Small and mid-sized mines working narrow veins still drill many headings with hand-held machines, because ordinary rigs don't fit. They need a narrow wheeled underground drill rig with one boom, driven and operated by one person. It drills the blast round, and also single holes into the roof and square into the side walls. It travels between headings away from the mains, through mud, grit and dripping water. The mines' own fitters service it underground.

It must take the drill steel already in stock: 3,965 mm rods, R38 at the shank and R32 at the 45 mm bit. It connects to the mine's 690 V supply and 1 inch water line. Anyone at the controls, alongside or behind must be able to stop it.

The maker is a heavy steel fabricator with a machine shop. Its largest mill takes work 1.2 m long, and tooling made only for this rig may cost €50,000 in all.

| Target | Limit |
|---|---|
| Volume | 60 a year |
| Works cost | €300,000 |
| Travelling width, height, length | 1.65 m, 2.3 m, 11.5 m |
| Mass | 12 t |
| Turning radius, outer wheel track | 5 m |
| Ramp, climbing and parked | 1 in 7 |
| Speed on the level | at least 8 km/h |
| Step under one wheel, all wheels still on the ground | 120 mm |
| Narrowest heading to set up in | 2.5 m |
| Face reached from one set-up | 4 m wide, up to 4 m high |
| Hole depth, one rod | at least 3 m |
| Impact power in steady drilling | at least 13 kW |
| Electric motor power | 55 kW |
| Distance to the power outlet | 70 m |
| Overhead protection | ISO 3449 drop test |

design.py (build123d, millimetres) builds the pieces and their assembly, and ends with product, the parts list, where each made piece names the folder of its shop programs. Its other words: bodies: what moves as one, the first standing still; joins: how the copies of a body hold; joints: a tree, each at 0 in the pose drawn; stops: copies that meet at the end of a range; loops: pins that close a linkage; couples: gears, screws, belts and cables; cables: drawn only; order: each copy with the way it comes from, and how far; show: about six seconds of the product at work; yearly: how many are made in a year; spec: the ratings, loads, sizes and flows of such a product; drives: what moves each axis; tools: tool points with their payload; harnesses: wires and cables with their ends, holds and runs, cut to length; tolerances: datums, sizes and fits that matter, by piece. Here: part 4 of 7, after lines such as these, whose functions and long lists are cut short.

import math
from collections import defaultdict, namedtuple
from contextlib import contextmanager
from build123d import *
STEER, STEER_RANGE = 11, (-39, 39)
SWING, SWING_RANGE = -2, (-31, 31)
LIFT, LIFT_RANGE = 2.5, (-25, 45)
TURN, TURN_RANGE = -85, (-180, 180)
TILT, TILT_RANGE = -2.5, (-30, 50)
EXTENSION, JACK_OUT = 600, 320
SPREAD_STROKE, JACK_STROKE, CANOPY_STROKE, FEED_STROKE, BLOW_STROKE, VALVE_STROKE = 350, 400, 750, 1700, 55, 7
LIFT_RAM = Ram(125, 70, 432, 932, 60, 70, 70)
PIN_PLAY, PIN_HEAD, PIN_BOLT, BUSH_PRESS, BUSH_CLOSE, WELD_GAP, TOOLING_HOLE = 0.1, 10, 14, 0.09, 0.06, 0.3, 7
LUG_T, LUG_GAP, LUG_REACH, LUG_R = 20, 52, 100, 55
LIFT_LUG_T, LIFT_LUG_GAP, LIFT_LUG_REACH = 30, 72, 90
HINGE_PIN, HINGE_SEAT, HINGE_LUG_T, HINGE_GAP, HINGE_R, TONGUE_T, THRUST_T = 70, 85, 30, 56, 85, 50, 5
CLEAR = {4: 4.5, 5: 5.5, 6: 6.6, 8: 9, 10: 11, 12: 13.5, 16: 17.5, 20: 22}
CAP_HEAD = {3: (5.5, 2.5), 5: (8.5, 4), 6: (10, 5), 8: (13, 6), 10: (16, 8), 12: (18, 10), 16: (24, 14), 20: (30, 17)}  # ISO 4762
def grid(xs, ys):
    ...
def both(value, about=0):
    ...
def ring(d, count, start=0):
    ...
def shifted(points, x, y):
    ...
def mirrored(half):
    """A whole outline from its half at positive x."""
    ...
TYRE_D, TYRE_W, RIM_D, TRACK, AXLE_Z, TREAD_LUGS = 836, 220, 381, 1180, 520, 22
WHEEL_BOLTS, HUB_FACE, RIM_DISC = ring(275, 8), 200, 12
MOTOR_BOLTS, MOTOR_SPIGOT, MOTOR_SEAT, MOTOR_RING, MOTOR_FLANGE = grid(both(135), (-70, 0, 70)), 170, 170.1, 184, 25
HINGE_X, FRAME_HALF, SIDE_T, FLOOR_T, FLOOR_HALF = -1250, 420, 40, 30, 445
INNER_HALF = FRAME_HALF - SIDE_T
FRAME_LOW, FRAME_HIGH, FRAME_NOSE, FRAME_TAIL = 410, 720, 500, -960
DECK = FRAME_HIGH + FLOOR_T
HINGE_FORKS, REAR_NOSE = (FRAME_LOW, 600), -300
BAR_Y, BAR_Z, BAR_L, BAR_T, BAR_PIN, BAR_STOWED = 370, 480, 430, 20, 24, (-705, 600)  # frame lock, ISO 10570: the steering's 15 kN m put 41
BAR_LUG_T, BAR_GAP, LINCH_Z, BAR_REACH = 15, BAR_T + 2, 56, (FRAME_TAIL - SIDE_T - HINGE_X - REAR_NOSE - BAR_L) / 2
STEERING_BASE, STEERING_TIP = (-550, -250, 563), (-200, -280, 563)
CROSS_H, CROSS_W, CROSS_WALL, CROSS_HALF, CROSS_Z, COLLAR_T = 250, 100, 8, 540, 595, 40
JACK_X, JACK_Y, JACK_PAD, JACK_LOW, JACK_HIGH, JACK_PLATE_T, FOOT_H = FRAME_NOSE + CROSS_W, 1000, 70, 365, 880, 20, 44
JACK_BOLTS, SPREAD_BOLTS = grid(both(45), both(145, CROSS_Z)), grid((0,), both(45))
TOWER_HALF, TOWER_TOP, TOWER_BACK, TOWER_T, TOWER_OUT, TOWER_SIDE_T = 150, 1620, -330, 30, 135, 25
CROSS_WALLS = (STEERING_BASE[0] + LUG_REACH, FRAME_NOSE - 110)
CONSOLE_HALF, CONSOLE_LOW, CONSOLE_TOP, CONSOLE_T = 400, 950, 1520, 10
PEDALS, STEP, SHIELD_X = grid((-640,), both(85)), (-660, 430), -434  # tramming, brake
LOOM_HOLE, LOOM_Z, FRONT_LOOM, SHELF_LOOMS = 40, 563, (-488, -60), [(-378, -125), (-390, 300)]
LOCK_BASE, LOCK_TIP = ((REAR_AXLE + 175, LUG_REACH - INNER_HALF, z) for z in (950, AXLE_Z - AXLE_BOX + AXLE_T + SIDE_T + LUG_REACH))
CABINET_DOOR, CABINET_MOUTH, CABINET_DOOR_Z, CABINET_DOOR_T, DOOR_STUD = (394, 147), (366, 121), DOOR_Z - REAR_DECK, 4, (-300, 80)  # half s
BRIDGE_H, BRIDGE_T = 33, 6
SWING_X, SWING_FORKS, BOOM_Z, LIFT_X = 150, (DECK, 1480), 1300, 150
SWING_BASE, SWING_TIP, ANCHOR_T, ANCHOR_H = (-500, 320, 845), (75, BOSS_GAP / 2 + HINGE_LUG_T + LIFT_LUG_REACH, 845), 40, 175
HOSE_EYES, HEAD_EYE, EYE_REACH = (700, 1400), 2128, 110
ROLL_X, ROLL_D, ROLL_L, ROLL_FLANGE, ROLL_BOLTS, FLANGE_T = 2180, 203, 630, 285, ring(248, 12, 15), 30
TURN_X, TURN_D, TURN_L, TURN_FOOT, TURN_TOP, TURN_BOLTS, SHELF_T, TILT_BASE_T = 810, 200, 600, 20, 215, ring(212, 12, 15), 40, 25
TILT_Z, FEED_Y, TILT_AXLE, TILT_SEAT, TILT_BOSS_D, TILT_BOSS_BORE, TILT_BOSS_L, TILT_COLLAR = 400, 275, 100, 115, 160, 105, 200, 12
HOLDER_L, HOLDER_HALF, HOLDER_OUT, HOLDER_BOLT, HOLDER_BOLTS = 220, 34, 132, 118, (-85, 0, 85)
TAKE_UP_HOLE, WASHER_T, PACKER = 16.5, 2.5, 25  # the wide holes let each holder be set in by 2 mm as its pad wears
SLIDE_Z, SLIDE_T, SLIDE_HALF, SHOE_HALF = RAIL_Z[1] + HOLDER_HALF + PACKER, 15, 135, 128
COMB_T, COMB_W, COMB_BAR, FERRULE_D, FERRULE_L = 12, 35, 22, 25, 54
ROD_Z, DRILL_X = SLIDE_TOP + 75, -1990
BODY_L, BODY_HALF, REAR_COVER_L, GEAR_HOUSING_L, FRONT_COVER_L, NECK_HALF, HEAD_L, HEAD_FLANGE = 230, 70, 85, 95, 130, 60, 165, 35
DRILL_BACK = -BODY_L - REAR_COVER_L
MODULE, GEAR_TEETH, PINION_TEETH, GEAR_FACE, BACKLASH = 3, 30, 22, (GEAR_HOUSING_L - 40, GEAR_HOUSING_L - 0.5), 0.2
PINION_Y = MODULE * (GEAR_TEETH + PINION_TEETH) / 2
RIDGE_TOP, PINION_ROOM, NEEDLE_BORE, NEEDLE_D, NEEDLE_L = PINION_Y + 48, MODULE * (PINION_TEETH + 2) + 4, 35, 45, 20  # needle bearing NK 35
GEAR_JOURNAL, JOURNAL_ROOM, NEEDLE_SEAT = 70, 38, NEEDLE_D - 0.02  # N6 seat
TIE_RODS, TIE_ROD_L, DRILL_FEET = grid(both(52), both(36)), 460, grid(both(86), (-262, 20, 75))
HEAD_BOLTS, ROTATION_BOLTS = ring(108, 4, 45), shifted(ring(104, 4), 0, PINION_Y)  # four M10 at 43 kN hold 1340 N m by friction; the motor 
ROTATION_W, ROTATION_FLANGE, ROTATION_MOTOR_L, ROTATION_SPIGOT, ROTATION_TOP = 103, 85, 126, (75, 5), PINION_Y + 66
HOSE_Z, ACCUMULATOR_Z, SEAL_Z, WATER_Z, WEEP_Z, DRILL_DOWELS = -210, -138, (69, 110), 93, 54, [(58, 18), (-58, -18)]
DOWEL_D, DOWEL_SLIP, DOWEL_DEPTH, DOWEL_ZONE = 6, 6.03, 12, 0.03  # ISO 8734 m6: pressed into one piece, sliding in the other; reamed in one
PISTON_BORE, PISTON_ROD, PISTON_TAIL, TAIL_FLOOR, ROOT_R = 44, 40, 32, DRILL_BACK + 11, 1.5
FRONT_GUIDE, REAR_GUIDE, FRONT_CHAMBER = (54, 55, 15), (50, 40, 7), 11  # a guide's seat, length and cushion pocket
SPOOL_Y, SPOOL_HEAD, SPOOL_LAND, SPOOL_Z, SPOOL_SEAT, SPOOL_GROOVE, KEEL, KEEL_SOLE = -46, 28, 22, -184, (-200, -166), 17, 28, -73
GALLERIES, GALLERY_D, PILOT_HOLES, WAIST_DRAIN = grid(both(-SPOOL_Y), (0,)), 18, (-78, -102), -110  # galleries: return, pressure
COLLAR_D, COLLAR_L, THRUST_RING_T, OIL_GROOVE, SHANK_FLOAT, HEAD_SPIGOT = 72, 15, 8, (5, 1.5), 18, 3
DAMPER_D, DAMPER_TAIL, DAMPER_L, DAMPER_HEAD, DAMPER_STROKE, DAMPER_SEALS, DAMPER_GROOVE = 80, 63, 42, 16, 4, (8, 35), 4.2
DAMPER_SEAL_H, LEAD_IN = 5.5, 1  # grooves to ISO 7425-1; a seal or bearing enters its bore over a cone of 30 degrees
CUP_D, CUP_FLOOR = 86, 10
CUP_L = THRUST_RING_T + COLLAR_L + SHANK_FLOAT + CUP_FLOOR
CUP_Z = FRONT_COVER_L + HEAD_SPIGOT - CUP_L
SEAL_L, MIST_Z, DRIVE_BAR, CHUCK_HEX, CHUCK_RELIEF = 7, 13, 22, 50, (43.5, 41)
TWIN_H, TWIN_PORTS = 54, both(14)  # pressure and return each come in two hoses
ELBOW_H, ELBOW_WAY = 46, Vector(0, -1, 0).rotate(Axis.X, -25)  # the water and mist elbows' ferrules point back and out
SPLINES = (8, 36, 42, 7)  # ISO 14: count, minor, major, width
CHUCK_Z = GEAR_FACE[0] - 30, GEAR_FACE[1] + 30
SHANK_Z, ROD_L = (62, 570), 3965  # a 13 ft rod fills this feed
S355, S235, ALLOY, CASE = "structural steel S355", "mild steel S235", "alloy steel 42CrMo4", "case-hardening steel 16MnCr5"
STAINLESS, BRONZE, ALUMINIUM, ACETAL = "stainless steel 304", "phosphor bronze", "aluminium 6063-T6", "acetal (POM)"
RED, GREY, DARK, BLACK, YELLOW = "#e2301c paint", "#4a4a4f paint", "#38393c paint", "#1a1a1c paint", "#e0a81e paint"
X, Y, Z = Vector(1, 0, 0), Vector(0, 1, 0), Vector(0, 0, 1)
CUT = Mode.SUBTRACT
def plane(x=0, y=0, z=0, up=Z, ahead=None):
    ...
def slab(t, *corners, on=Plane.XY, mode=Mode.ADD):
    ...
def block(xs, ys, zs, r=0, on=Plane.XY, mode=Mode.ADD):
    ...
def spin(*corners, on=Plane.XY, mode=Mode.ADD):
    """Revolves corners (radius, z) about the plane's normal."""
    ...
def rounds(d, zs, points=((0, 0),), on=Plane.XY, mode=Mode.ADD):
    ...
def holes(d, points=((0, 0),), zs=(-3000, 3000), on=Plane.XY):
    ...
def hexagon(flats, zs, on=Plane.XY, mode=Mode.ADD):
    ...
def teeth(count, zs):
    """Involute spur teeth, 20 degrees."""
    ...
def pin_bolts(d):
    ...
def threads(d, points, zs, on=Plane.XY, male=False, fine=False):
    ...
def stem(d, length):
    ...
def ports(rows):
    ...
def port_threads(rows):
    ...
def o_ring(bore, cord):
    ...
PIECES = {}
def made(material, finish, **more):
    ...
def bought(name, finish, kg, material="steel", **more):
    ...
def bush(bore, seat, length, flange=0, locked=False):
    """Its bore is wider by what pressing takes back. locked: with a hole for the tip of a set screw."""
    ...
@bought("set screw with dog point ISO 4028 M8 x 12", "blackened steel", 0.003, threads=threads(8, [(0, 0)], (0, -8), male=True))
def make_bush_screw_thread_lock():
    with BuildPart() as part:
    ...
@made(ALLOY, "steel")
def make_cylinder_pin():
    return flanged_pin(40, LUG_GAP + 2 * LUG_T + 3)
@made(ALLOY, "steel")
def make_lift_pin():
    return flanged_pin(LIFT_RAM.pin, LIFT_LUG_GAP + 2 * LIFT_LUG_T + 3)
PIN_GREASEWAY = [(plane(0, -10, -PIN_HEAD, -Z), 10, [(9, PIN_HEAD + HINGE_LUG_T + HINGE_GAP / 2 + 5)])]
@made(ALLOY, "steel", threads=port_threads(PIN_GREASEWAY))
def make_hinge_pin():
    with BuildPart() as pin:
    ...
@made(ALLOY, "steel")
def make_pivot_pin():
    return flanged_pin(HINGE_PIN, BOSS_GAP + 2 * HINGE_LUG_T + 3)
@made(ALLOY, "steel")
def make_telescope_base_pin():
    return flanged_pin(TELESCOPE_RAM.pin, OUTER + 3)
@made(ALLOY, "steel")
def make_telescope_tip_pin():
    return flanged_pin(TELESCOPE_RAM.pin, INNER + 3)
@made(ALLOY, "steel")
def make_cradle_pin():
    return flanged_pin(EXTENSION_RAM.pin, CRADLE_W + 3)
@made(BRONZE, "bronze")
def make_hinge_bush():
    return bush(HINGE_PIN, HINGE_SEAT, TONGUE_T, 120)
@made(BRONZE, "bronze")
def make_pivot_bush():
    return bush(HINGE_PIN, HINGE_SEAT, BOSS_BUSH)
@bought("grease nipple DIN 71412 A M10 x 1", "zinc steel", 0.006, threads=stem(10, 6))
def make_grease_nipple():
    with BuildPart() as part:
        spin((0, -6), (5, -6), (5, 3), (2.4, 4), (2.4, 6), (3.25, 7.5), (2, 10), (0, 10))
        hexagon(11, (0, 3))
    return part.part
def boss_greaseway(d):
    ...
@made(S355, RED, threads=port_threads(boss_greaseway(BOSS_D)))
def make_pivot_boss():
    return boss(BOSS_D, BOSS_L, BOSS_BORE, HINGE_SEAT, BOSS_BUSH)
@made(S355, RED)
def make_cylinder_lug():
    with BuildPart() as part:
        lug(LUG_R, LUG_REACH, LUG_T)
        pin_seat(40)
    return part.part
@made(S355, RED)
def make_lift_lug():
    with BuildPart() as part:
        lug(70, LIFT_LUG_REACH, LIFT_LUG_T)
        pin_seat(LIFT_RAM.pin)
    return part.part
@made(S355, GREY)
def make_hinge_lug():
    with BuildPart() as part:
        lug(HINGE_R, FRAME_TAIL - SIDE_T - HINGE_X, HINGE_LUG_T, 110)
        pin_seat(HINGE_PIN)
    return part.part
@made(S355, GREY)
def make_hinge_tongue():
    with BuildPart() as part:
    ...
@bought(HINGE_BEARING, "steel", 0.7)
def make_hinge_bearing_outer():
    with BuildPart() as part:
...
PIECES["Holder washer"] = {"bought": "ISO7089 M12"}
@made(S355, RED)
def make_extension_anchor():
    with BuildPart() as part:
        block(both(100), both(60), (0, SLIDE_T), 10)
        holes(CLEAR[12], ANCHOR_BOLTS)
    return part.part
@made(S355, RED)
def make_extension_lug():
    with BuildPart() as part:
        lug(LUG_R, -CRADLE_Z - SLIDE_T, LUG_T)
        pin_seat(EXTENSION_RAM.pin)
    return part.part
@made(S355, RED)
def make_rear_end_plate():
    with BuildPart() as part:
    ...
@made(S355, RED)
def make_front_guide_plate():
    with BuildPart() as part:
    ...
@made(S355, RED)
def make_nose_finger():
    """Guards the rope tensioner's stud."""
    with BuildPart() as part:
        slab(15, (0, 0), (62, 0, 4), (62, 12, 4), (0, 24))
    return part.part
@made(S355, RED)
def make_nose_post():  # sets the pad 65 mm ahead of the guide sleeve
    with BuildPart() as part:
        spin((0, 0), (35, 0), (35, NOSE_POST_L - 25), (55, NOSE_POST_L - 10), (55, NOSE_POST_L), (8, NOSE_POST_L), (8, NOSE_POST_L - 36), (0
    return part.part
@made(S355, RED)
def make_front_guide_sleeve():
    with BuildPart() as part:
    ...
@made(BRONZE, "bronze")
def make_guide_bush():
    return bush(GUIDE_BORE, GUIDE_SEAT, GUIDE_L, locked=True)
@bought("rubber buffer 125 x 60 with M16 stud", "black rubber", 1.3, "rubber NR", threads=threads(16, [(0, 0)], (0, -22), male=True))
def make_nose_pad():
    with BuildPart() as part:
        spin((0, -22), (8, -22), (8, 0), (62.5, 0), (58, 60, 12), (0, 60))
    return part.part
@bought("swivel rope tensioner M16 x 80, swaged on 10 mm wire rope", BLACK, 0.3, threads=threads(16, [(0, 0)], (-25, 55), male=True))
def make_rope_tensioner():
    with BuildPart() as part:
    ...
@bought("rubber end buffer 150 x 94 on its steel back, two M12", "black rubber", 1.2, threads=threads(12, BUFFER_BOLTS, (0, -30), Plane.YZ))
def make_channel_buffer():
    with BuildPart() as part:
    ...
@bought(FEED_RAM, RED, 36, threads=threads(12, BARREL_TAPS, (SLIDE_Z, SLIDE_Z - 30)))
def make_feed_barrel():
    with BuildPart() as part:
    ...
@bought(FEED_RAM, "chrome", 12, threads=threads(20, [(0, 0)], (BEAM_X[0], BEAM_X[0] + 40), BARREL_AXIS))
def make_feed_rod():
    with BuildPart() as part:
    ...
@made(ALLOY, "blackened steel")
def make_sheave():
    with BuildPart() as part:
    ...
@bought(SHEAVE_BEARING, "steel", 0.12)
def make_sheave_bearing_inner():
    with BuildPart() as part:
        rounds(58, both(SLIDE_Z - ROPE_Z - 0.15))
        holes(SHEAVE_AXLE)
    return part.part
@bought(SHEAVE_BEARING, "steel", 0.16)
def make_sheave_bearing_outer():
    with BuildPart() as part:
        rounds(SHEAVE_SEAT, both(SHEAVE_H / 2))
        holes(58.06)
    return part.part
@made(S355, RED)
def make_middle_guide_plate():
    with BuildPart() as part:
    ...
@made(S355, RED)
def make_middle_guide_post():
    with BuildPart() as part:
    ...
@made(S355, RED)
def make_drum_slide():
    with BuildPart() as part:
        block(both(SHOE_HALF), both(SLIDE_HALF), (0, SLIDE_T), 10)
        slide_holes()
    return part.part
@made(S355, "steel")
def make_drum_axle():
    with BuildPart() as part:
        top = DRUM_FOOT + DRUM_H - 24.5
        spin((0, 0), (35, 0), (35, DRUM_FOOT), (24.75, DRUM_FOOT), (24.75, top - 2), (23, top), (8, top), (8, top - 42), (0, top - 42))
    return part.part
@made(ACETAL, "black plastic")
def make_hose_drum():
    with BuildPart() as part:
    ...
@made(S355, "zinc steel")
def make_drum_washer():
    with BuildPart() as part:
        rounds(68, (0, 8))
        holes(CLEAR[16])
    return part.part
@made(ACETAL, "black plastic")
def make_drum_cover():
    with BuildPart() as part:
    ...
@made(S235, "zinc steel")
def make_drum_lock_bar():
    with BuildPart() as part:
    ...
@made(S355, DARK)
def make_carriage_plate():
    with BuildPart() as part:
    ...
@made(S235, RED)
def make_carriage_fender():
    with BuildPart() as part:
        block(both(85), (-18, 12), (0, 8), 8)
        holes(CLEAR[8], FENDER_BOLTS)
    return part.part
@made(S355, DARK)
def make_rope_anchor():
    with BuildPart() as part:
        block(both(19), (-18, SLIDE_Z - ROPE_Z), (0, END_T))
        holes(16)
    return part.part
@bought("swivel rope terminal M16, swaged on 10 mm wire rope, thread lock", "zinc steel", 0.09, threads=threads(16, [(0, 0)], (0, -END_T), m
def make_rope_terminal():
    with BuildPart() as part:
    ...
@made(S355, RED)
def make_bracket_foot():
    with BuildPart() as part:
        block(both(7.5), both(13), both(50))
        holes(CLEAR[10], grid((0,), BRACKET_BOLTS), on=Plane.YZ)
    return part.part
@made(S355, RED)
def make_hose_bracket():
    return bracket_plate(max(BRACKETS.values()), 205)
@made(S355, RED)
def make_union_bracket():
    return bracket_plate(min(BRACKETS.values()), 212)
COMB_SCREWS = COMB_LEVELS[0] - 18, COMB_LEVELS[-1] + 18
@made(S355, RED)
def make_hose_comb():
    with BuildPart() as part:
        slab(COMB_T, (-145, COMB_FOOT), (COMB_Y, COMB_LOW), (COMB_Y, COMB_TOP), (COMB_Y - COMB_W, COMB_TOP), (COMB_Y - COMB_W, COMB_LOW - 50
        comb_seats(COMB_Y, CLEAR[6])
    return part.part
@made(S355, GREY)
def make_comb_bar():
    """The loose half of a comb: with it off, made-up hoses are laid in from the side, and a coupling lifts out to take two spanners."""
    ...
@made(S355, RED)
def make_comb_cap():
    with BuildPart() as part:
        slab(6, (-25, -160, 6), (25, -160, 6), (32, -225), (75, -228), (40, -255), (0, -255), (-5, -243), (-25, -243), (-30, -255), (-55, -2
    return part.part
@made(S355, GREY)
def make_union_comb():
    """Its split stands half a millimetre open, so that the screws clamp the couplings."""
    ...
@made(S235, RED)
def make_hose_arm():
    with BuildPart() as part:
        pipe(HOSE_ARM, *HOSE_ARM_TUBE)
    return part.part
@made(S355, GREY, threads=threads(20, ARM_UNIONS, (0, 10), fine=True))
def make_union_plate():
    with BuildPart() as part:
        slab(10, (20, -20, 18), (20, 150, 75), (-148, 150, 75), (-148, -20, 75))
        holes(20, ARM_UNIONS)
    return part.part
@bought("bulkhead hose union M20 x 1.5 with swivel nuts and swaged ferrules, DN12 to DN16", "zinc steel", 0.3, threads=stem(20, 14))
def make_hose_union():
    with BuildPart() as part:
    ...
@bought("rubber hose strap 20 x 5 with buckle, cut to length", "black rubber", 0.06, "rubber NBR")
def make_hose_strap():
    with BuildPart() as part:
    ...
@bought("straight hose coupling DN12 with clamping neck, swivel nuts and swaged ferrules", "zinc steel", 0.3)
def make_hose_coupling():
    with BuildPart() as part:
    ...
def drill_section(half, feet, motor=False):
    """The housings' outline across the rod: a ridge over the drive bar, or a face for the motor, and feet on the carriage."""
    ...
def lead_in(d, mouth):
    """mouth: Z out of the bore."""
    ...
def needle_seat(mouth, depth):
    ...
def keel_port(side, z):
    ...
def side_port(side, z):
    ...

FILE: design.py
# The front chamber is always under pressure and drives the piston back until its front land bares the first pilot hole. That throws the spool, which
# puts the larger rear chamber under pressure. Shortly before the blow the piston's waist drains the second, and the spool opens the rear chamber to return.
# Oil that leaks along a guide is drained to return before it reaches the seal. With no rock under the bit the front land runs into the front guide's
# pocket, whose oil stops the piston in 13 mm, short of the shank's float. It turns back at 43 mm; from 50 mm the rear guide's pocket cushions an overrun.
TO_GALLERY = [(16.5, KEEL + math.hypot(SPOOL_Y, SPOOL_Y))]
PLUGGED_PORTS = [  # mouth, thread, drills with their depths
    (keel_port(-1, SPOOL_Z + 28), 18, TO_GALLERY),  # pressure to the spool
    (keel_port(1, SPOOL_Z - 28), 18, TO_GALLERY),  # spool to return
    (plane(0, KEEL_SOLE, SPOOL_Z, -Y), 18, [(16.5, -KEEL_SOLE)]),  # spool to the rear chamber
    *((plane(0, KEEL_SOLE, z, -Y), 10, [(9, SPOOL_Y - KEEL_SOLE), (5, 53)]) for z in PILOT_HOLES),
    (side_port(-1, WAIST_DRAIN), 10, [(9, BODY_HALF)]),  # waist to return
    (side_port(-1, -16), 10, [(9, BODY_HALF + SPOOL_Y), (6, 48)]),  # front guide's leak oil to return
]
FRONT_CHAMBER_PORT = side_port(1, -FRONT_GUIDE[1] - FRONT_CHAMBER / 2)
OPEN_PORTS = [
    (side_port(1, HOSE_Z), 27, [(25, BODY_HALF + SPOOL_Y)]),  # pressure
    (side_port(-1, HOSE_Z), 27, [(25, BODY_HALF + SPOOL_Y), (6, 48)]),  # return, and the rear guide's leak oil
    *((side_port(side, ACCUMULATOR_Z), 20, [(18.5, BODY_HALF + SPOOL_Y)]) for side in (1, -1)),
    (FRONT_CHAMBER_PORT, 10, [(9, BODY_HALF)]),  # pressure to the front chamber, and out to the recoil damper
]
DAMPER_PORT = [(plane(NECK_HALF, 0, CUP_Z - DAMPER_HEAD - DAMPER_STROKE - 1, X, Y), 10, [(9, 15), (5, 24)])]
TAIL_VENT = [(plane(0, ROTATION_TOP, TAIL_FLOOR + 32, Y), 18, [(16.5, ROTATION_TOP - 8)])]  # the room behind the piston breathes into the drive bar's bore
# The oil mist enters beside the piston's nose. Part of it goes on through the chuck's splines and the gear bushes' grooves; the rest rises through the first way
# to the drive bar's bore, passes the rear needle bearing, the gears' mesh and the front needle bearing, and comes down to the shank through the second.
HOUSING_WAY = [(plane(0, RIDGE_TOP, MIST_Z, Y), 10, [(9, RIDGE_TOP - PINION_Y + 20), (6, RIDGE_TOP - 20)])]
COVER_WAY = [(plane(0, RIDGE_TOP, 29, Y), 10, [(9, RIDGE_TOP - PINION_Y + 24), (6, RIDGE_TOP - 20)])]


@made(ALLOY, DARK, threads=port_threads(PLUGGED_PORTS + OPEN_PORTS))
def make_percussion_body():
    with BuildPart() as part:
        flat = KEEL * math.sqrt(2) - SPOOL_Y
        slab(BODY_L, *mirrored([(flat + KEEL_SOLE, KEEL_SOLE), (flat - 54, -54, 11), (BODY_HALF, -54, 12), (BODY_HALF, 58, 16), (27, 66, 12), (25, PINION_Y + 28, 20)]),
             on=Plane.XY.offset(-BODY_L))
        holes(PISTON_BORE)
        holes(PISTON_BORE + 2, zs=(-BODY_L, SPOOL_Z + 10))
        holes(PISTON_BORE + 4, zs=(-FRONT_GUIDE[1] - FRONT_CHAMBER, 0))
        holes(REAR_GUIDE[0], zs=(-BODY_L, REAR_GUIDE[1] - BODY_L))
        holes(FRONT_GUIDE[0], zs=(-FRONT_GUIDE[1], 0))
        holes(SPOOL_LAND, [(0, SPOOL_Y)])
        for zs in ((-BODY_L, SPOOL_SEAT[0]), both(SPOOL_GROOVE / 2, SPOOL_Z), (SPOOL_SEAT[1], 0)):
            holes(SPOOL_HEAD, [(0, SPOOL_Y)], zs)
        holes(30, [(0, PINION_Y)])
        holes(CLEAR[16], TIE_RODS)
        holes(GALLERY_D, GALLERIES)
        for face in (-BODY_L, 0):
            holes(GALLERY_D + 6, GALLERIES, both(2, face))
            holes(35, [(0, SPOOL_Y)], both(2, face))
            holes(DOWEL_D, DRILL_DOWELS, both(DOWEL_DEPTH, face))
        ports(PLUGGED_PORTS + OPEN_PORTS)
    return part.part


def piston_guide(rod, seat, length, cushion):
    """From its outer face: the seal's pocket, the leak groove with its drain, the bearing, which is the gap seal, and the cushion pocket."""
    r, outer = rod / 2 + 0.015, seat / 2 + 0.02
    spin((rod / 2 + 4, 0), (outer, 0), (outer, 9), (outer - 1.5, 9), (outer - 1.5, 23), (outer, 23), (outer, length - 1.5), (outer - 0.5, length),
         (r, length), (r, 15), (r + 2.5, 15), (r + 2.5, 10), (r, 10), (r, SEAL_L), (rod / 2 + 4, SEAL_L))
    holes(3.5, [(0, 12.5)], on=Plane.YZ)
    holes(PISTON_BORE + 0.12, zs=(length - cushion, length))


@made(BRONZE, "bronze")
def make_front_piston_guide():
    with BuildPart() as part:
        piston_guide(PISTON_ROD, *FRONT_GUIDE)
    return part.part


@made(BRONZE, "bronze")
def make_rear_piston_guide():
    with BuildPart() as part:
        piston_guide(PISTON_TAIL, *REAR_GUIDE)
    return part.part


@made(ALLOY, DARK, threads=port_threads(TAIL_VENT))
def make_drill_rear_cover():
    with BuildPart() as part:
        slab(REAR_COVER_L, *drill_section(66, True, motor=True), on=Plane.XY.offset(DRILL_BACK))
        holes(PISTON_TAIL + 2, zs=(TAIL_FLOOR, 0))
        holes(30, [(0, PINION_Y)])
        holes(CLEAR[16], TIE_RODS)
        holes(DOWEL_SLIP, DRILL_DOWELS, both(DOWEL_DEPTH, -BODY_L))
        holes(10, ROTATION_BOLTS, (DRILL_BACK, DRILL_BACK + 24))
        holes(ROTATION_SPIGOT[0], [(0, PINION_Y)], (DRILL_BACK, DRILL_BACK + ROTATION_SPIGOT[1] + 1))
        lead_in(ROTATION_SPIGOT[0], plane(0, PINION_Y, DRILL_BACK, -Z))
        holes(CLEAR[12], DRILL_FEET, on=Plane.XZ)
        ports(TAIL_VENT)
    return part.part


@made(ALLOY, DARK, threads=threads(16, [(0, MIST_Z)], (66, 40), Plane.YZ, fine=True) + port_threads(HOUSING_WAY))
def make_gear_housing():
    with BuildPart() as part:
        slab(GEAR_HOUSING_L, *drill_section(66, True))
        holes(PISTON_ROD + 0.3)
        holes(46, zs=(4, GEAR_HOUSING_L))
        for d, face in ((DOWEL_SLIP, 0), (DOWEL_D, GEAR_HOUSING_L)):
            holes(d, DRILL_DOWELS, both(DOWEL_DEPTH, face))
        holes(16, [(0, MIST_Z)], (0, 66), Plane.YZ)
        holes(80, zs=(GEAR_FACE[0] - 30.5, GEAR_HOUSING_L))
        holes(100, zs=(GEAR_FACE[0] - 0.5, GEAR_HOUSING_L))
        holes(30, [(0, PINION_Y)])
        holes(PINION_ROOM, [(0, PINION_Y)], (GEAR_FACE[0] - 0.5, GEAR_HOUSING_L))
        needle_seat(plane(0, PINION_Y, GEAR_FACE[0] - 0.5), 25)
        ports(HOUSING_WAY)
        holes(CLEAR[16], TIE_RODS)
        holes(CLEAR[12], DRILL_FEET, on=Plane.XZ)
    return part.part


@made(ALLOY, DARK, threads=threads(16, TIE_RODS, (0, 27)) + port_threads(DAMPER_PORT + COVER_WAY))
def make_drill_front_cover():
    with BuildPart() as part:
        slab(40, *drill_section(66, False))
        block(both(NECK_HALF), both(NECK_HALF), (40, FRONT_COVER_L), 24)
        holes(46)
        holes(80, zs=(0, 30))
        mouth = FRONT_COVER_L
        for d, floor in ((CUP_D, CUP_Z), (DAMPER_D, CUP_Z - DAMPER_HEAD - 2 * DAMPER_STROKE), (DAMPER_TAIL, CUP_Z - DAMPER_L - DAMPER_STROKE)):
            holes(d, zs=(floor, FRONT_COVER_L))
            lead_in(d, plane(z=mouth))
            mouth = floor
        needle_seat(plane(0, PINION_Y, 0, -Z), 30)
        holes(16, TIE_RODS, (0, 35))
        holes(DOWEL_SLIP, DRILL_DOWELS, (0, DOWEL_DEPTH))
        holes(12, HEAD_BOLTS, (FRONT_COVER_L - 32, FRONT_COVER_L))
        ports(DAMPER_PORT + COVER_WAY)
    return part.part


DAMPER_LANDS = [(DAMPER_D - 0.06, 1, DAMPER_HEAD - 1), (DAMPER_TAIL - 0.06, DAMPER_HEAD, DAMPER_L - 1)]


@made(CASE, "steel")
def make_damper_piston():
    """Percussion pressure holds it against the stop cup with 38 kN, above the feed's thrust; the rock's recoil pushes it back into the oil."""
    (head, *_), (tail, *_) = DAMPER_LANDS
    with BuildPart() as part:
        spin((22, 0), (head / 2 - 1, 0), (head / 2, 1), (head / 2, DAMPER_HEAD - 1), (head / 2 - 1, DAMPER_HEAD), (tail / 2, DAMPER_HEAD, ROOT_R),
             (tail / 2, DAMPER_L - 1), (tail / 2 - 1, DAMPER_L), (22, DAMPER_L))
        for d, z in zip((DAMPER_D, DAMPER_TAIL), DAMPER_SEALS):
            low, high = both(DAMPER_GROOVE / 2, z)
            spin((d / 2 - DAMPER_SEAL_H, low), (d / 2, low), (d / 2, high), (d / 2 - DAMPER_SEAL_H, high), mode=CUT)
    return part.part


CUP_LANDS = [(CUP_D - 0.06, 1, CUP_L - 1)]


@made(CASE, "steel")
def make_stop_cup():
    r, room = CUP_LANDS[0][0] / 2, COLLAR_D / 2 + 1
    with BuildPart() as part:
        spin((20, 0), (r - 1, 0), (r, 1), (r, CUP_L - 1), (r - 1, CUP_L), (room, CUP_L), (room, CUP_FLOOR, 0.6), (20, CUP_FLOOR))
    return part.part


@made(BRONZE, "bronze")
def make_thrust_ring():
    """It floats between the collar and the damper; all the oil mist leaves through the grooves in its faces."""
    (width, depth), r = OIL_GROOVE, COLLAR_D / 2 + 0.8
    with BuildPart() as part:
        rounds(2 * r, (0, THRUST_RING_T))
        holes(44)
        for z in (0, THRUST_RING_T):
            block(both(r + 1), both(width / 2), both(depth, z), mode=CUT)
            block(both(width / 2), both(r + 1), both(depth, z), mode=CUT)
    return part.part


@made(STAINLESS, DARK, threads=threads(16, [(0, WATER_Z)], (34.5, 20), Plane.YZ, fine=True))
def make_flushing_head():
    with BuildPart() as part:
        spin((21, HEAD_SPIGOT), (CUP_D / 2, HEAD_SPIGOT), (CUP_D / 2, 0), (64, 0), (64, HEAD_FLANGE), (34.5, HEAD_FLANGE), (34.5, HEAD_L - 25), (30, HEAD_L),
             (24, HEAD_L), (24, HEAD_L - 40), (19.25, HEAD_L - 40), (19.25, WEEP_Z + 6), (21, WEEP_Z + 6))
        for z in SEAL_Z:
            holes(48, zs=(z, z + SEAL_L))
        holes(45, zs=both(13, WATER_Z))
        holes(CLEAR[12], HEAD_BOLTS)
        holes(16, [(0, WATER_Z)], (0, 40), Plane.YZ)
        holes(9, [(0, WEEP_Z)], on=Plane.YZ)  # the oil mist leaves here, and so does water that passes the rear seal
        holes(8, [(0, HEAD_L - 20)], (0, 40), Plane.YZ)
    return part.part


PIECES["Gallery seal"] = {"bought": f"ORING {GALLERY_D}x2.5"}
PIECES["Spool seal"] = {"bought": "ORING 29x2.5"}


def piston_seal(bore):
    floor, face, half = bore / 2 - DAMPER_SEAL_H, bore / 2 + 0.6, DAMPER_GROOVE / 2 - 0.2
    with BuildPart() as part:
        spin((floor, -half, 1.5), (face - 1, -half), (face, 1 - half), (face, half - 1), (face - 1, half), (floor, half, 1.5))
    return part.part


@bought("piston seal 80 x 69 x 4.2, ISO 7425-1, bronze-filled PTFE ring with FKM energiser, 400 bar, 15 m/s", "black rubber", 0.012, "rubber FKM")
def make_damper_head_seal():
    return piston_seal(DAMPER_D)


@bought("piston seal 63 x 52 x 4.2, ISO 7425-1, bronze-filled PTFE ring with FKM energiser, 400 bar, 15 m/s", "black rubber", 0.009, "rubber FKM")
def make_damper_tail_seal():
    return piston_seal(DAMPER_TAIL)


def make_gallery_seal():
    return o_ring(GALLERY_D, 2.5)


def make_spool_seal():
    return o_ring(29, 2.5)


@made(BRONZE, "bronze")
def make_shank_bush():
    return bush(38.1, 48, 40, locked=True)


@made(BRONZE, "bronze")
def make_gear_bush():
    """Its groove for the oil mist lies toward the pinion, where the journal doesn't bear."""
    with BuildPart() as part:
        add(bush(GEAR_JOURNAL, 80, 30))
        block((0, GEAR_JOURNAL / 2 + OIL_GROOVE[1]), both(OIL_GROOVE[0] / 2), (0, 30), mode=CUT)
    return part.part


@bought("needle roller bearing NK 35/20, 35 x 45 x 20, without inner ring, 27.5 kN dynamic", "steel", 0.07)
def make_pinion_bearing():
    """Its needles run on the pinion's hardened and ground journal: 7.7 kN at the rated torque, 3400 hours."""
    with BuildPart() as part:
        rounds(NEEDLE_D, (0, NEEDLE_L))
        holes(NEEDLE_BORE + 0.04)
    return part.part


def gear_blank(count, hub, reach, flats):
    """Half section (radius, z) of a gear with a journal on each side."""
    (low, high), r, tip, bore = GEAR_FACE, hub / 2, MODULE * (count / 2 + 1), math.floor(flats)
    return [(bore / 2, low - reach), (r - 1, low - reach), (r, low - reach + 1), (r, low), (tip, low), (tip, high), (r, high),
            (r, high + reach - 1), (r - 1, high + reach), (bore / 2, high + reach)]


def gear(count, hub, reach, flats):
    with BuildPart() as part:
        spin(*(p for p in gear_blank(count, hub, reach, flats) if p[0] <= hub / 2))
        teeth(count, GEAR_FACE)
        hexagon(flats, both(300), mode=CUT)
    return part.part


DRIVER, PINION = (GEAR_TEETH, GEAR_JOURNAL - 0.08, 30, CHUCK_HEX + 0.4), (PINION_TEETH, NEEDLE_BORE, 23, DRIVE_BAR + 0.3)  # teeth, journal, its length, hexagon


@made(CASE, "steel")
def make_driver_gear():
    return gear(*DRIVER)


@made(CASE, "steel")
def make_pinion():
    return gear(*PINION)


def splined(play=0, tip=0):
    count, minor, major, width = SPLINES
    with BuildSketch() as sketch:
        with PolarLocations(major / 4, count):
            Rectangle(major, width + play)
        Circle((major + tip) / 2, mode=Mode.INTERSECT)
        Circle((minor + play) / 2)
    return sketch.face()


CHUCK_PLAY = (0.1, 1)  # on flanks and minor diameter; over the tips, where the oil mist passes


@made(BRONZE, "bronze")
def make_chuck():
    (d, depth), (back, front) = CHUCK_RELIEF, CHUCK_Z
    with BuildPart() as part:
        hexagon(CHUCK_HEX, CHUCK_Z)
        spin((0, back), (d / 2, back), (d / 2, back + depth), (0, back + depth + 0.3 * d), mode=CUT)
        extrude(splined(*CHUCK_PLAY), front, dir=Z, mode=CUT)
    return part.part


@made(ALLOY, "steel")
def make_drive_bar():
    with BuildPart() as part:
        hexagon(DRIVE_BAR, (-BODY_L - REAR_COVER_L - 30, GEAR_HOUSING_L + 29.5))
    return part.part


def ease_shaft(part, size):
    """A radius in the root of each shoulder, and a chamfer on both ends."""
    levels = part.edges().filter_by(GeomType.CIRCLE).group_by(Axis.Z)
    fillet([level.sort_by(SortBy.RADIUS)[0] for level in levels if len(level) > 1], ROOT_R)
    chamfer([part.edges().filter_by(GeomType.CIRCLE).sort_by(Axis.Z)[k] for k in (0, -1)], size)


PISTON_LANDS = [(PISTON_TAIL - 0.04, TAIL_FLOOR + BLOW_STROKE, -140), (PISTON_BORE - 0.08, -140, -124), (PISTON_BORE - 0.08, -87, -57),
                (PISTON_ROD - 0.04, -57, 52)]  # diameter, from, to; the guides keep the two lands off the body


@made(CASE, "steel")
def make_percussion_piston():
    with BuildPart() as part:
        for d, low, high in PISTON_LANDS:
            rounds(d, (low, high))
        spin((0, high), (d / 2, high), (17.5, high + 5), (17.5, SHANK_Z[0]), (0, SHANK_Z[0]))
        rounds(39, (PISTON_LANDS[1][2], PISTON_LANDS[2][1]))
        ease_shaft(part, 1)
    return part.part


# The spool runs on its first two lands, which hold the switching land in line with its seats; that land has half a millimetre of underlap
VALVE_LANDS = [(SPOOL_HEAD - 0.03, 10, 22), (SPOOL_HEAD - 0.03, 105, 135), (SPOOL_LAND - 0.07, *both(SPOOL_GROOVE / 2 - 0.5, -SPOOL_Z - VALVE_STROKE / 2))]


@made(CASE, "steel")
def make_switching_valve():
    with BuildPart() as part:
        rounds(12, (0, BODY_L - VALVE_STROKE))
        rounds(14, (0, VALVE_LANDS[1][1]))
        for d, low, high in VALVE_LANDS:
            rounds(d, (low, high))
        ease_shaft(part, 0.5)
        holes(3.5, ring(21, 6), (0, VALVE_LANDS[0][2]))
    return part.part


def rod_seal(bore, seat):
    with BuildPart() as part:
        spin((bore / 2 - (seat - bore) / 12, 0), ((bore + seat) / 4, 3), (seat / 2, 0), (seat / 2, SEAL_L), (bore / 2, SEAL_L))
    return part.part


@bought("high-speed rod seal 40 x 48 x 7, PTFE faced with FKM energiser, 15 m/s", "black rubber", 0.006, "rubber FKM")
def make_front_piston_seal():
    return rod_seal(PISTON_ROD, PISTON_ROD + 8)


@bought("high-speed rod seal 32 x 40 x 7, PTFE faced with FKM energiser, 15 m/s", "black rubber", 0.005, "rubber FKM")
def make_rear_piston_seal():
    return rod_seal(PISTON_TAIL, PISTON_TAIL + 8)


@bought("flushing cup seal 38 x 48 x 7 for rock drill shanks, 25 bar water", "#2a5db0 rubber", 0.005, "polyurethane rubber")
def make_flushing_seal():
    return rod_seal(38, 48)


ROTATION_MOTOR = "hydraulic orbital motor 200 cm3, 210 bar, 610 N m (720 intermittent), ultra short, spigot 75 with O-ring, four M10 on 104"


@bought(ROTATION_MOTOR, DARK, 7.4, "cast iron")
def make_rotation_motor_case():
    """It stands on a corner, between the upper tie rods' nuts."""
    with BuildPart() as part:
        block(both(ROTATION_W / 2), both(ROTATION_W / 2), (0, ROTATION_FLANGE), 22, Plane.XY.rotated((0, 0, 45)))
        rounds(84, (ROTATION_FLANGE, ROTATION_MOTOR_L))
        rounds(ROTATION_SPIGOT[0] - 0.05, (-ROTATION_SPIGOT[1], 0))
        for way in (X + Y, X - Y):
            rounds(32, (0, 58), on=plane(z=ROTATION_MOTOR_L - 20, up=-way, ahead=Z))
        holes(34.1, zs=(-ROTATION_SPIGOT[1], 50))
        holes(50.2, zs=(34.9, 50.1))
        holes(CLEAR[10], shifted(ROTATION_BOLTS, 0, -PINION_Y), (0, ROTATION_FLANGE))
    return part.part


@bought(ROTATION_MOTOR, "steel", 0.35)
def make_rotation_motor_shaft():
    with BuildPart() as part:
        rounds(34, (1, 50))
        rounds(50, (35, 50))
        hexagon(DRIVE_BAR + 0.3, (0, 30.5), mode=CUT)
    return part.part


@bought("diaphragm accumulator 0.16 l, 250 bar, stem M20 x 1.5 with face seal", DARK, 2.2, threads=stem(20, 14))
def make_accumulator():
    with BuildPart() as part:
        spin((0, -14), (10, -14), (10, 0), (52, 0), (52, 15), (50, 17), (52, 19), (52, 32), (37, 32), (36, 45, 10), (0, 48))
        rounds(CAP_HEAD[8][0], (32, 40), ring(89, 12))  # the screws that join its halves
        hexagon(24, (40, 58))
    return part.part


def elbow(d, flats, reach, height):
    with BuildPart() as part:
        rounds(d, (-reach, 0))
        hexagon(flats, (0, 12))
        rounds(flats, (12, height))
        holes(d - 6, zs=(-reach, height - 7))
    return part.part


@bought("swivel hose elbow M16 x 1.5, thread sealed, with swaged ferrule", "zinc steel", 0.25, threads=stem(16, 12))
def make_hose_elbow():
    with BuildPart() as part:
        add(elbow(16, 24, 12, ELBOW_H + 16))
        rounds(18, (9, 20), on=plane(z=ELBOW_H, up=ELBOW_WAY))
        rounds(FERRULE_D, (20, 20 + FERRULE_L), on=plane(z=ELBOW_H, up=ELBOW_WAY))
    return part.part


@bought("swivel twin hose elbow M27 x 2 with face seal and two swaged ferrules DN12", "zinc steel", 0.6, threads=stem(27, 14))
def make_oil_elbow():
    with BuildPart() as part:
        add(elbow(27, 32, 14, TWIN_H + 10))
        block(both(14), both(28), both(13, TWIN_H), 4)
        rounds(FERRULE_D, (14, 14 + FERRULE_L), grid(TWIN_PORTS, (TWIN_H,)), Plane.YZ)
        holes(21, zs=(0, TWIN_H))
    return part.part


@bought("swivel hose elbow M10 x 1 with face seal and swaged ferrule", "zinc steel", 0.04, threads=stem(10, 8))
def make_damper_elbow():
    return elbow(10, 14, 8, 26)


def taper_plug(d, length):
    with BuildPart() as part:
        rounds(d, (-length, 0))
        hexagon(d / 2, (-length / 2, 0), mode=CUT)
    return part.part


@bought("taper plug DIN 906 M10 x 1, thread sealed", "zinc steel", 0.004, threads=stem(10, 8))
def make_port_plug():
    return taper_plug(10, 8)


@bought("taper plug DIN 906 M18 x 1.5, thread sealed", "zinc steel", 0.017, threads=stem(18, 10))
def make_large_port_plug():
    return taper_plug(18, 10)


PIECES["Tie rod"] = {"bought": f"ROD M16x{TIE_ROD_L}"}
PIECES["Tie rod nut"] = {"bought": "ISO7040 M16"}
PIECES["Lock nut"] = {"bought": "ISO7040 M16"}


def make_tie_rod():
    with BuildPart() as part:
        rounds(16, (-TIE_ROD_L, 0))
    return part.part

def make_lock_nut():
    with BuildPart() as part:
        hexagon(24, (0, 14.8))
        rounds(22, (14.8, 19.6))
        holes(16)
    return part.part


@bought("shank adapter with 8 splines (ISO 14, 36 x 42) and R38 rope thread (ISO 10208)", "blackened steel", 4.7, threads=threads(38, [(0, 0)], (SHANK_Z[1] - 85, SHANK_Z[1]), male=True))
def make_shank_adapter():
    with BuildPart() as part:
        collar, water = GEAR_HOUSING_L + CUP_Z + THRUST_RING_T, GEAR_HOUSING_L + FRONT_COVER_L + WATER_Z - SHANK_FLOAT / 2
        extrude(Plane.XY.offset(SHANK_Z[0]) * splined(), CHUCK_Z[1] + 6 - SHANK_Z[0], dir=Z)
        rounds(38, (CHUCK_Z[1] + 6, SHANK_Z[1]))
        rounds(COLLAR_D, (collar + 0.1, collar + COLLAR_L))
        holes(10, zs=(water - 6, SHANK_Z[1]))
        holes(9, [(0, water)], on=Plane.YZ)
    return part.part


@bought("coupling sleeve R38", "blackened steel", 1.7, threads=threads(38, [(0, 0)], both(85)))
def make_coupling_sleeve():
    with BuildPart() as part:
        spin((19, -85), (24, -85), (27.5, -75), (27.5, 75), (24, 85), (19, 85))
    return part.part


@bought("drifter rod R38 - hex 35 - R32, 3965 long", "#8a7f76 paint", 30, threads=threads(38, [(0, 0)], (0, 85), male=True) + threads(32, [(0, 0)], (ROD_L - 60, ROD_L), male=True))
def make_drill_rod():
    with BuildPart() as part:
        rounds(38, (0, 130))
        hexagon(35, (130, ROD_L - 70))
        rounds(32, (ROD_L - 70, ROD_L))
        holes(10, zs=(0, ROD_L))
    return part.part


@bought("carbide button bit 45 mm, R32", "#b08d3c paint", 0.8, threads=threads(32, [(0, 0)], (-60, 0)))
def make_button_bit():
    with BuildPart() as part:
        spin((16, -60), (20.5, -60), (20.5, 10), (22.5, 30), (17, 38), (3, 38), (3, 0), (16, 0))
        with Locations([(x, y, 36) for x, y in ring(26, 6)]):
            Sphere(5)
    return part.part


# ================================================================ links, in the order of assembly
# Each weldment is bored and painted before its bushes, grommets and nipples go in

PLACES, LINKS, BODIES, JOINS, JOINTS, LOOPS, STOPS, DRIVES, STEPS = defaultdict(list), {}, {}, [], [], [], [], [], [[]]
TRAVEL = 400


def at(x=0, y=0, z=0, up=Z, ahead=None):
    return Location(plane(x, y, z, up, ahead))


def heading(frame, way):
    return (frame * Pos(way)).position - frame.position

class Link:
    """A body with its frame. Each copy is placed, joined and given its step of the order at once."""

    def __init__(self, name, frame):
        self.name, self.frame = name, frame
        BODIES.setdefault(name, [])
        LINKS.setdefault(name, self)

    def point(self, *where):
        return (self.frame * Pos(*where)).position

    def way(self, way):
        return heading(self.frame, Vector(way).normalized())

    def copy(self, piece, place=Location()):
        PLACES[piece].append(self.frame * place)
        BODIES[self.name].append(f"{piece}-{len(PLACES[piece])}")
        return BODIES[self.name][-1]

    def step(self, names, way, travel=TRAVEL):
        """way: where the copies come from, or a list of moves from their place outward."""
        moves = {"path": [heading(self.frame, move) for move in way]} if isinstance(way, list) else {"from": self.way(way), "travel": travel}
        STEPS[-1].append({"put": names, **moves})

    def put(self, piece, place=Location(), way=None, travel=TRAVEL, **joins):
        name = self.copy(piece, place)
        self.step([name], way or heading(place, Z), travel)
        JOINS.extend([name, other, kind] for kind, others in joins.items() for other in ([others] if isinstance(others, str) else others))
        return name

    def bolts(self, d, length, place, points=((0, 0),), z=0, kind="Bolt", then=(), lock="thread lock"):
        piece = f"{kind} M{d}x{length} {lock}"
        PIECES[piece] = {"bought": f"{'ISO4017' if kind == 'Bolt' else 'ISO4762'} M{d}x{length}"}
        for x, y in points:
            self.put(piece, place * Pos(x, y, z), [heading(place, Z) * (length + d), *then] if then else None, length + d)

    def mount(self, piece, place, d, length, points, t, way=None, travel=TRAVEL, kind="Bolt", then=()):
        name = self.put(piece, place, way, travel)
        lock = "nylon patch" if PIECES[piece].get("material") == "PC" else "thread lock"  # anaerobic locker cracks polycarbonate
        self.bolts(d, length, place, points, t, kind, then, lock)
        return name

    def pin(self, piece, d, place, travel=130, then=()):
        """place: on the fork's face, Z into it, X along the head's two bolts."""
        self.put(piece, place, [heading(place, -Z) * travel, *then])
        self.bolts(8, 20, place * Rot(180, 0, 0), pin_bolts(d), PIN_HEAD, then=then)
        if piece == "Hinge pin":
            self.put("Grease nipple", place * Location(PIN_GREASEWAY[0][0]), [heading(place, -Z) * 30, *then])

    def boss(self, piece, d, place, weld):
        name = self.put(piece, place, weld=weld)
        self.put("Grease nipple", place * Location(boss_greaseway(d)[0][0]))
        return name

    def fork(self, piece, place, weld, gap=LUG_GAP, t=LUG_T):
        return [self.put(piece, place * Pos(0, 0, z), heading(place, X), 120, weld=weld) for z in (-gap / 2 - t, gap / 2)]

    def joint(self, name, kind, link, where, axis, span=None, pose=0, **more):
        JOINTS.append({"name": name, "type": kind, "on": self.name, "moves": link.name, "at": link.point(*where), "axis": link.way(axis),
                       **({"range": [round(end - pose, 2) for end in span]} if span else {}), **more})

    @contextmanager
    def aside(self, name, way=None, travel=TRAVEL):
        """What is put inside this block is built aside, and fitted as one if a way is given."""
        STEPS.append([])
        yield
        steps = STEPS.pop()
        STEPS[0].append({"group": name, "steps": steps})
        if way:
            self.step([f"@{name}"], way, travel)


def drive(joint, by, rated, peak, speed, brake=True):
    DRIVES.append({"joint": joint, "by": list(by), "rated": rated, "peak": peak, "speed": speed, "brake": brake})


def unit(fixed, case, moving, output, place, way, travel=TRAVEL):
    """A bought unit of two parts; both links share one frame."""
    pair = [fixed.copy(case, place), moving.copy(output, place)]
    fixed.step(pair, way, travel)
    return pair


def stroke_ends(pair):
    STOPS.extend({"joint": JOINTS[-1]["name"], "at": end, "between": pair} for end in JOINTS[-1]["range"])


def strut(name, ram, base_link, base, tip_link, tip, way=None, valve=1, then=(), tip_then=()):
    """Pins a cylinder between two forks (Z along their pins) and closes the loop. Without a way it goes in endwise, before the tip's link."""
    a, b, axis = (base_link.frame * base).position, (tip_link.frame * tip).position, heading(base_link.frame * base, Z)
    barrel, rod = (Link(f"{name} {part}", Location(Plane(p, axis * valve, b - a))) for part, p in (("barrel", a), ("rod", b)))
    pair = [link.copy(link.name.capitalize()) for link in (barrel, rod)]
    if way:
        base_link.step(pair, way)
    else:
        barrel.step(pair, Z, ram.closed)
        STEPS[0].insert(max(k for k, step in enumerate(STEPS[0]) if "group" in step) + 1, STEPS[0].pop())
    piece, face = ("Lift pin", LIFT_LUG_GAP / 2 + LIFT_LUG_T) if ram.pin == LIFT_RAM.pin else ("Cylinder pin", LUG_GAP / 2 + LUG_T)
    for link, fork, moves in ((base_link, base, then), (tip_link, tip, tip_then or then)):
        link.pin(piece, ram.pin, fork * at(0, 0, face, -Z), 2 * face + 10, moves)
    base_link.joint(f"{name} cylinder eye", "hinge", barrel, (0, 0, 0), X, both(70))  # the loop ends its swing sooner
    barrel.joint(f"{name} cylinder stroke", "slide", rod, (0, 0, 0), Z, (ram.closed, ram.closed + ram.stroke), (b - a).length)
    LOOPS.append({"between": [rod.name, tip_link.name], "at": b, "axis": axis})
    return pair


def wheel(carrier, name, x, side):
    link, place = Link(name, carrier.frame), at(x, side * FRAME_HALF, AXLE_Z, Y * side)
    motor = unit(carrier, "Wheel motor case", link, "Wheel motor hub", place, Y * side)
    carrier.bolts(16, 50, place, MOTOR_BOLTS, MOTOR_FLANGE, then=[Z * -350])
    with link.aside(name + " and tyre", Y * side):
        middle = place * Pos(0, 0, TRACK / 2 - FRAME_HALF)
        link.put("Tyre", middle, press=link.put("Rim", middle))  # the rim's loose flange and lock ring are drawn as one with it
    link.bolts(20, 35, place, WHEEL_BOLTS, HUB_FACE + RIM_DISC)
    carrier.joint(name, "hinge", link, (x, side * TRACK / 2, AXLE_Z), Y)
    drive(name, motor, 2600, 4300, 380)


def jack(carrier, name, x, y, side, wall, then=()):
    link, place = Link(name, carrier.frame), Pos(x, side * y, 0) * Rot(0, 0, 90 - 90 * side)
    with carrier.aside(name + " and foot", Y * side):
        pair = unit(carrier, "Jack barrel", link, "Jack rod", place, Z)
        link.put("Jack foot", place, -Z)
        link.bolts(16, 40, place * at(0, 0, 20, -Z), kind="Screw")
    carrier.bolts(20, wall + 25, place * Location(JACK_FACE), JACK_BOLTS, wall, then=then)
    carrier.joint(name, "slide", link, (x, side * y, JACK_LOW), -Z, (0, JACK_STROKE), JACK_OUT)
    stroke_ends(pair)
    drive(name, pair, 80000, 133000, 50)


HOLDS = {}


def bridge(link, name, place, weld, bundle=11):
    """A welded tab with a loom tied along its top."""
    tab = link.put("Cable bridge", place * at(0, BRIDGE_T / 2, 0, -Y), heading(place, Z), 30, weld=weld)
    HOLDS[name] = {"tie": tab, "at": link.point(*(place * Pos(0, 0, BRIDGE_H + bundle / 2)).position), "along": link.way(heading(place, X))}


def grommet(link, name, place, wall):
    HOLDS[name] = {"by": link.put("Grommet", place, travel=30, press=wall), "at": link.point(*(place * Pos(0, 0, -3)).position),
                   "along": link.way(heading(place, Z))}


def by_door(where, first=Y * -180):
    """The way out of the cabinet."""
    return [first, Z * (CABINET_DOOR_Z - where[1]), Y * -TRAVEL]


def gland(name, piece, place, wall, nut_way=None, **more):
    HOLDS[name] = {"by": rear.put(piece, place, travel=40), "at": rear.point(*(place * Pos(0, 0, 8)).position), "along": rear.way(heading(place, Z)), **more}
    rear.put(f"{piece} nut", place * at(0, 0, -wall, -Z), nut_way, 40)


def locked_bush(link, piece, place, seat, d, length):
    link.put(piece, place, heading(place, -Z), press=seat)
    link.put("Bush screw thread lock", place * at(d / 2 + 8, 0, length / 2, X), travel=40)


def hose_eye(link, x, width, tube):
    link.put("Hose eye", at(x, -width / 2 - EYE_REACH, 0, X, -Y), -Y, weld=link.put("Hose eye foot", at(x, -width / 2, 0, -Y), weld=tube))


def comb_bar(link, x, y):
    link.put("Comb bar", at(x, y, 0, X), Y)
    link.bolts(6, 50, at(x + COMB_T / 2, y - COMB_W, 0, -Y), grid((0,), COMB_SCREWS), kind="Screw")


def holders(link, middles, z, bolt_face):
    """V holders with their pads on both rails, bolted through a plate; over the beam a packer lies between."""
    over = bolt_face > z
    for x, side in grid(middles, (-1, 1)):
        place = at(x, 0, z, X, Y * side)
        with link.aside(f"holder {len(PLACES['Slide holder']) + 1}", Y * side, 100):
            link.put("Slide holder", place)
            link.put("Slide pad", place)
            link.bolts(6, 45, place * at(HOLDER_OUT, 0, 42, X))
        if over:
            link.put("Holder packer", at(x, side * HOLDER_BOLT, SLIDE_Z - PACKER / 2, X), Y * side, 100)
    face = at(0, 0, bolt_face, Z if over else -Z)
    for where in holder_bolts(*middles):
        link.put("Holder washer", face * Pos(*where), travel=20)
    link.bolts(12, 80 if over else 50, face, holder_bolts(*middles), WASHER_T)


front = Link("front frame", Rot(0, 0, -90))
rear = Link("rear frame", front.frame * Pos(HINGE_X, 0, 0) * Rot(0, 0, STEER))
axle = Link("rear axle", rear.frame)
canopy = Link("canopy", front.frame)
reel, pump = Link("reel", rear.frame), Link("pump shaft", rear.frame)
post = Link("swing post", front.frame * Pos(SWING_X, 0, 0) * Rot(0, 0, SWING))
boom = Link("outer boom", post.frame * Pos(LIFT_X, 0, BOOM_Z) * Rot(0, -LIFT, 0))
inner = Link("inner boom", boom.frame)
wrist = Link("wrist", boom.frame)
TURN_AXIS = Pos(ROLL_X + TURN_X, 0, 0)
TILT_FRAME = Rot(0, 0, TURN) * Pos(0, FEED_Y, TILT_Z) * Rot(-90, 0, 0)
bracket = Link("tilt bracket", boom.frame * TURN_AXIS * TILT_FRAME)
cradle = Link("cradle", bracket.frame * Rot(0, 0, TILT))
feed, slider, drum, carriage = (Link(name, cradle.frame) for name in ("feed beam", "feed cylinder", "hose drum", "carriage"))
DRILL = at(DRILL_X, 0, ROD_Z, X)
drill, spindle, pinion, piston, valve, damper = (Link(name, cradle.frame * DRILL) for name in ("carriage", "spindle", "pinion", "piston", "switching valve", "damper"))

# ---- Front frame: MAG welded, line bored, painted
belly = front.put("Front belly", Pos(0, 0, FRAME_LOW - FLOOR_T))
sides = [front.put("Front side", at(0, y, 0, -Y), Z, weld=belly) for y in (FRAME_HALF, -INNER_HALF)]
for plate, side in zip(sides, (1, -1)):
    front.put("Motor ring", at(0, side * FRAME_HALF, AXLE_Z, -Y * side), Y * side, weld=plate)
walls = [front.put("Front cross wall", at(x, 0, 0, X), Z, weld=[belly, *sides]) for x in CROSS_WALLS]
tail = front.put("Front hinge wall", at(FRAME_TAIL - SIDE_T, 0, 0, X), Z, weld=[belly, *sides])
STEERING_FORK, SWING_FORK = at(*STEERING_BASE, Z, -X), at(*SWING_BASE)
front.fork("Cylinder lug", STEERING_FORK, walls[0])
for z in HINGE_FORKS:
    front.fork("Hinge lug", at(HINGE_X, 0, z + HINGE_LUG_T + HINGE_GAP / 2, Z, -X), tail, HINGE_GAP, HINGE_LUG_T)
towers = [front.put("Tower side", at(0, y, 0, -Y), Z, weld=[belly, *walls]) for y in (TOWER_SIDE_T - TOWER_OUT, TOWER_OUT)]
STOWAGE = [at(x, FRAME_HALF + BAR_REACH, BAR_STOWED[1], Z, Y) for x in both(BAR_L / 2, BAR_STOWED[0])]
front.fork("Frame lock lug", at(FRAME_TAIL - SIDE_T - BAR_REACH, BAR_Y, BAR_Z, Z, -X), tail, BAR_GAP, BAR_LUG_T)
stowage_lugs = [front.fork("Frame lock lug", place, sides[0], BAR_GAP, BAR_LUG_T) for place in STOWAGE]
deck = front.put("Front deck", Pos(0, 0, FRAME_HIGH), travel=1000, weld=[*sides, tail, *towers])
front.put("Step", Pos(STEP[0], -FRAME_HALF, STEP[1]), -Y, weld=sides[1])
tubes = [front.put("Cross tube", at(JACK_X - side * CROSS_W / 2, 0, CROSS_Z, Y * side, -X * side), X, weld=other) for side, other in ((1, sides), (-1, "Cross tube-1"))]
for tube, side in zip(tubes, (1, -1)):
    front.put("Cross cap", at(JACK_X - side * CROSS_W / 2, -side * CROSS_HALF, CROSS_Z, -Y * side), weld=tube)
    front.put("Cross collar", at(JACK_X, side * (CROSS_HALF - COLLAR_T / 2) + COLLAR_T / 2, CROSS_Z, -Y), Z, weld=tubes)
front.put("Cross guard", at(JACK_X + CROSS_W, 0, CROSS_Z, X), weld=tubes[1])
face = front.put("Tower face", at(-TOWER_T, 0, 0, X), Z, weld=[deck, *towers])
for z in SWING_FORKS:
    front.fork("Swing lug", at(SWING_X, 0, z + HINGE_LUG_T + HINGE_GAP / 2), face, HINGE_GAP, HINGE_LUG_T)
place = Pos(SWING_BASE[0] - LIFT_LUG_REACH - ANCHOR_T, SWING_BASE[1], DECK)
anchor = front.put("Swing anchor", place * at(up=X), Z, weld=deck)
for y in both(60, 12.5):
    front.put("Anchor gusset", place * at(0, y, 0, -Y), Z, weld=[deck, anchor])
front.fork("Lift lug", SWING_FORK, anchor, LIFT_LUG_GAP, LIFT_LUG_T)
CONSOLE, SHELF = at(TOWER_BACK - CONSOLE_T, 0, 0, -X, -Y), Pos(0, 0, CONSOLE_TOP + CONSOLE_T)
front.put("Console shelf", Pos(0, 0, CONSOLE_TOP), weld=front.put("Console wall", CONSOLE * Pos(0, 0, -CONSOLE_T), weld=towers))
front.put("Hose shield", at(SHIELD_X, up=X), -Y, 700, weld=deck)
for name, y, z, along, bundle in (("console low", -125, 1230, Z, 11), ("console high", -125, 1400, Z, 11), ("console lamp", 180, 1470, Y, 5)):
    bridge(front, name, at(TOWER_BACK - CONSOLE_T, y, z, -X, along), "Console wall-1", bundle)
grommet(front, "hinge front", at(FRAME_TAIL - SIDE_T, 0, LOOM_Z, -X), tail)
grommet(front, "front deck", Pos(*FRONT_LOOM, DECK), deck)
for name, where in zip(("shelf station", "shelf lamp"), SHELF_LOOMS):
    grommet(front, name, SHELF * Pos(*where), "Console shelf-1")

# ---- Rear frame and its rocking axle
STEERING_EYE, LOCK_FORK, LOCK_EYE = at(*STEERING_TIP), at(*LOCK_BASE, X), at(*LOCK_TIP, X, Z)
BALLS = [at(0, 0, z + HINGE_LUG_T + HINGE_GAP / 2, up) for z, up in zip(HINGE_FORKS, (-Z, Z))]  # their shoulders face opposite ways
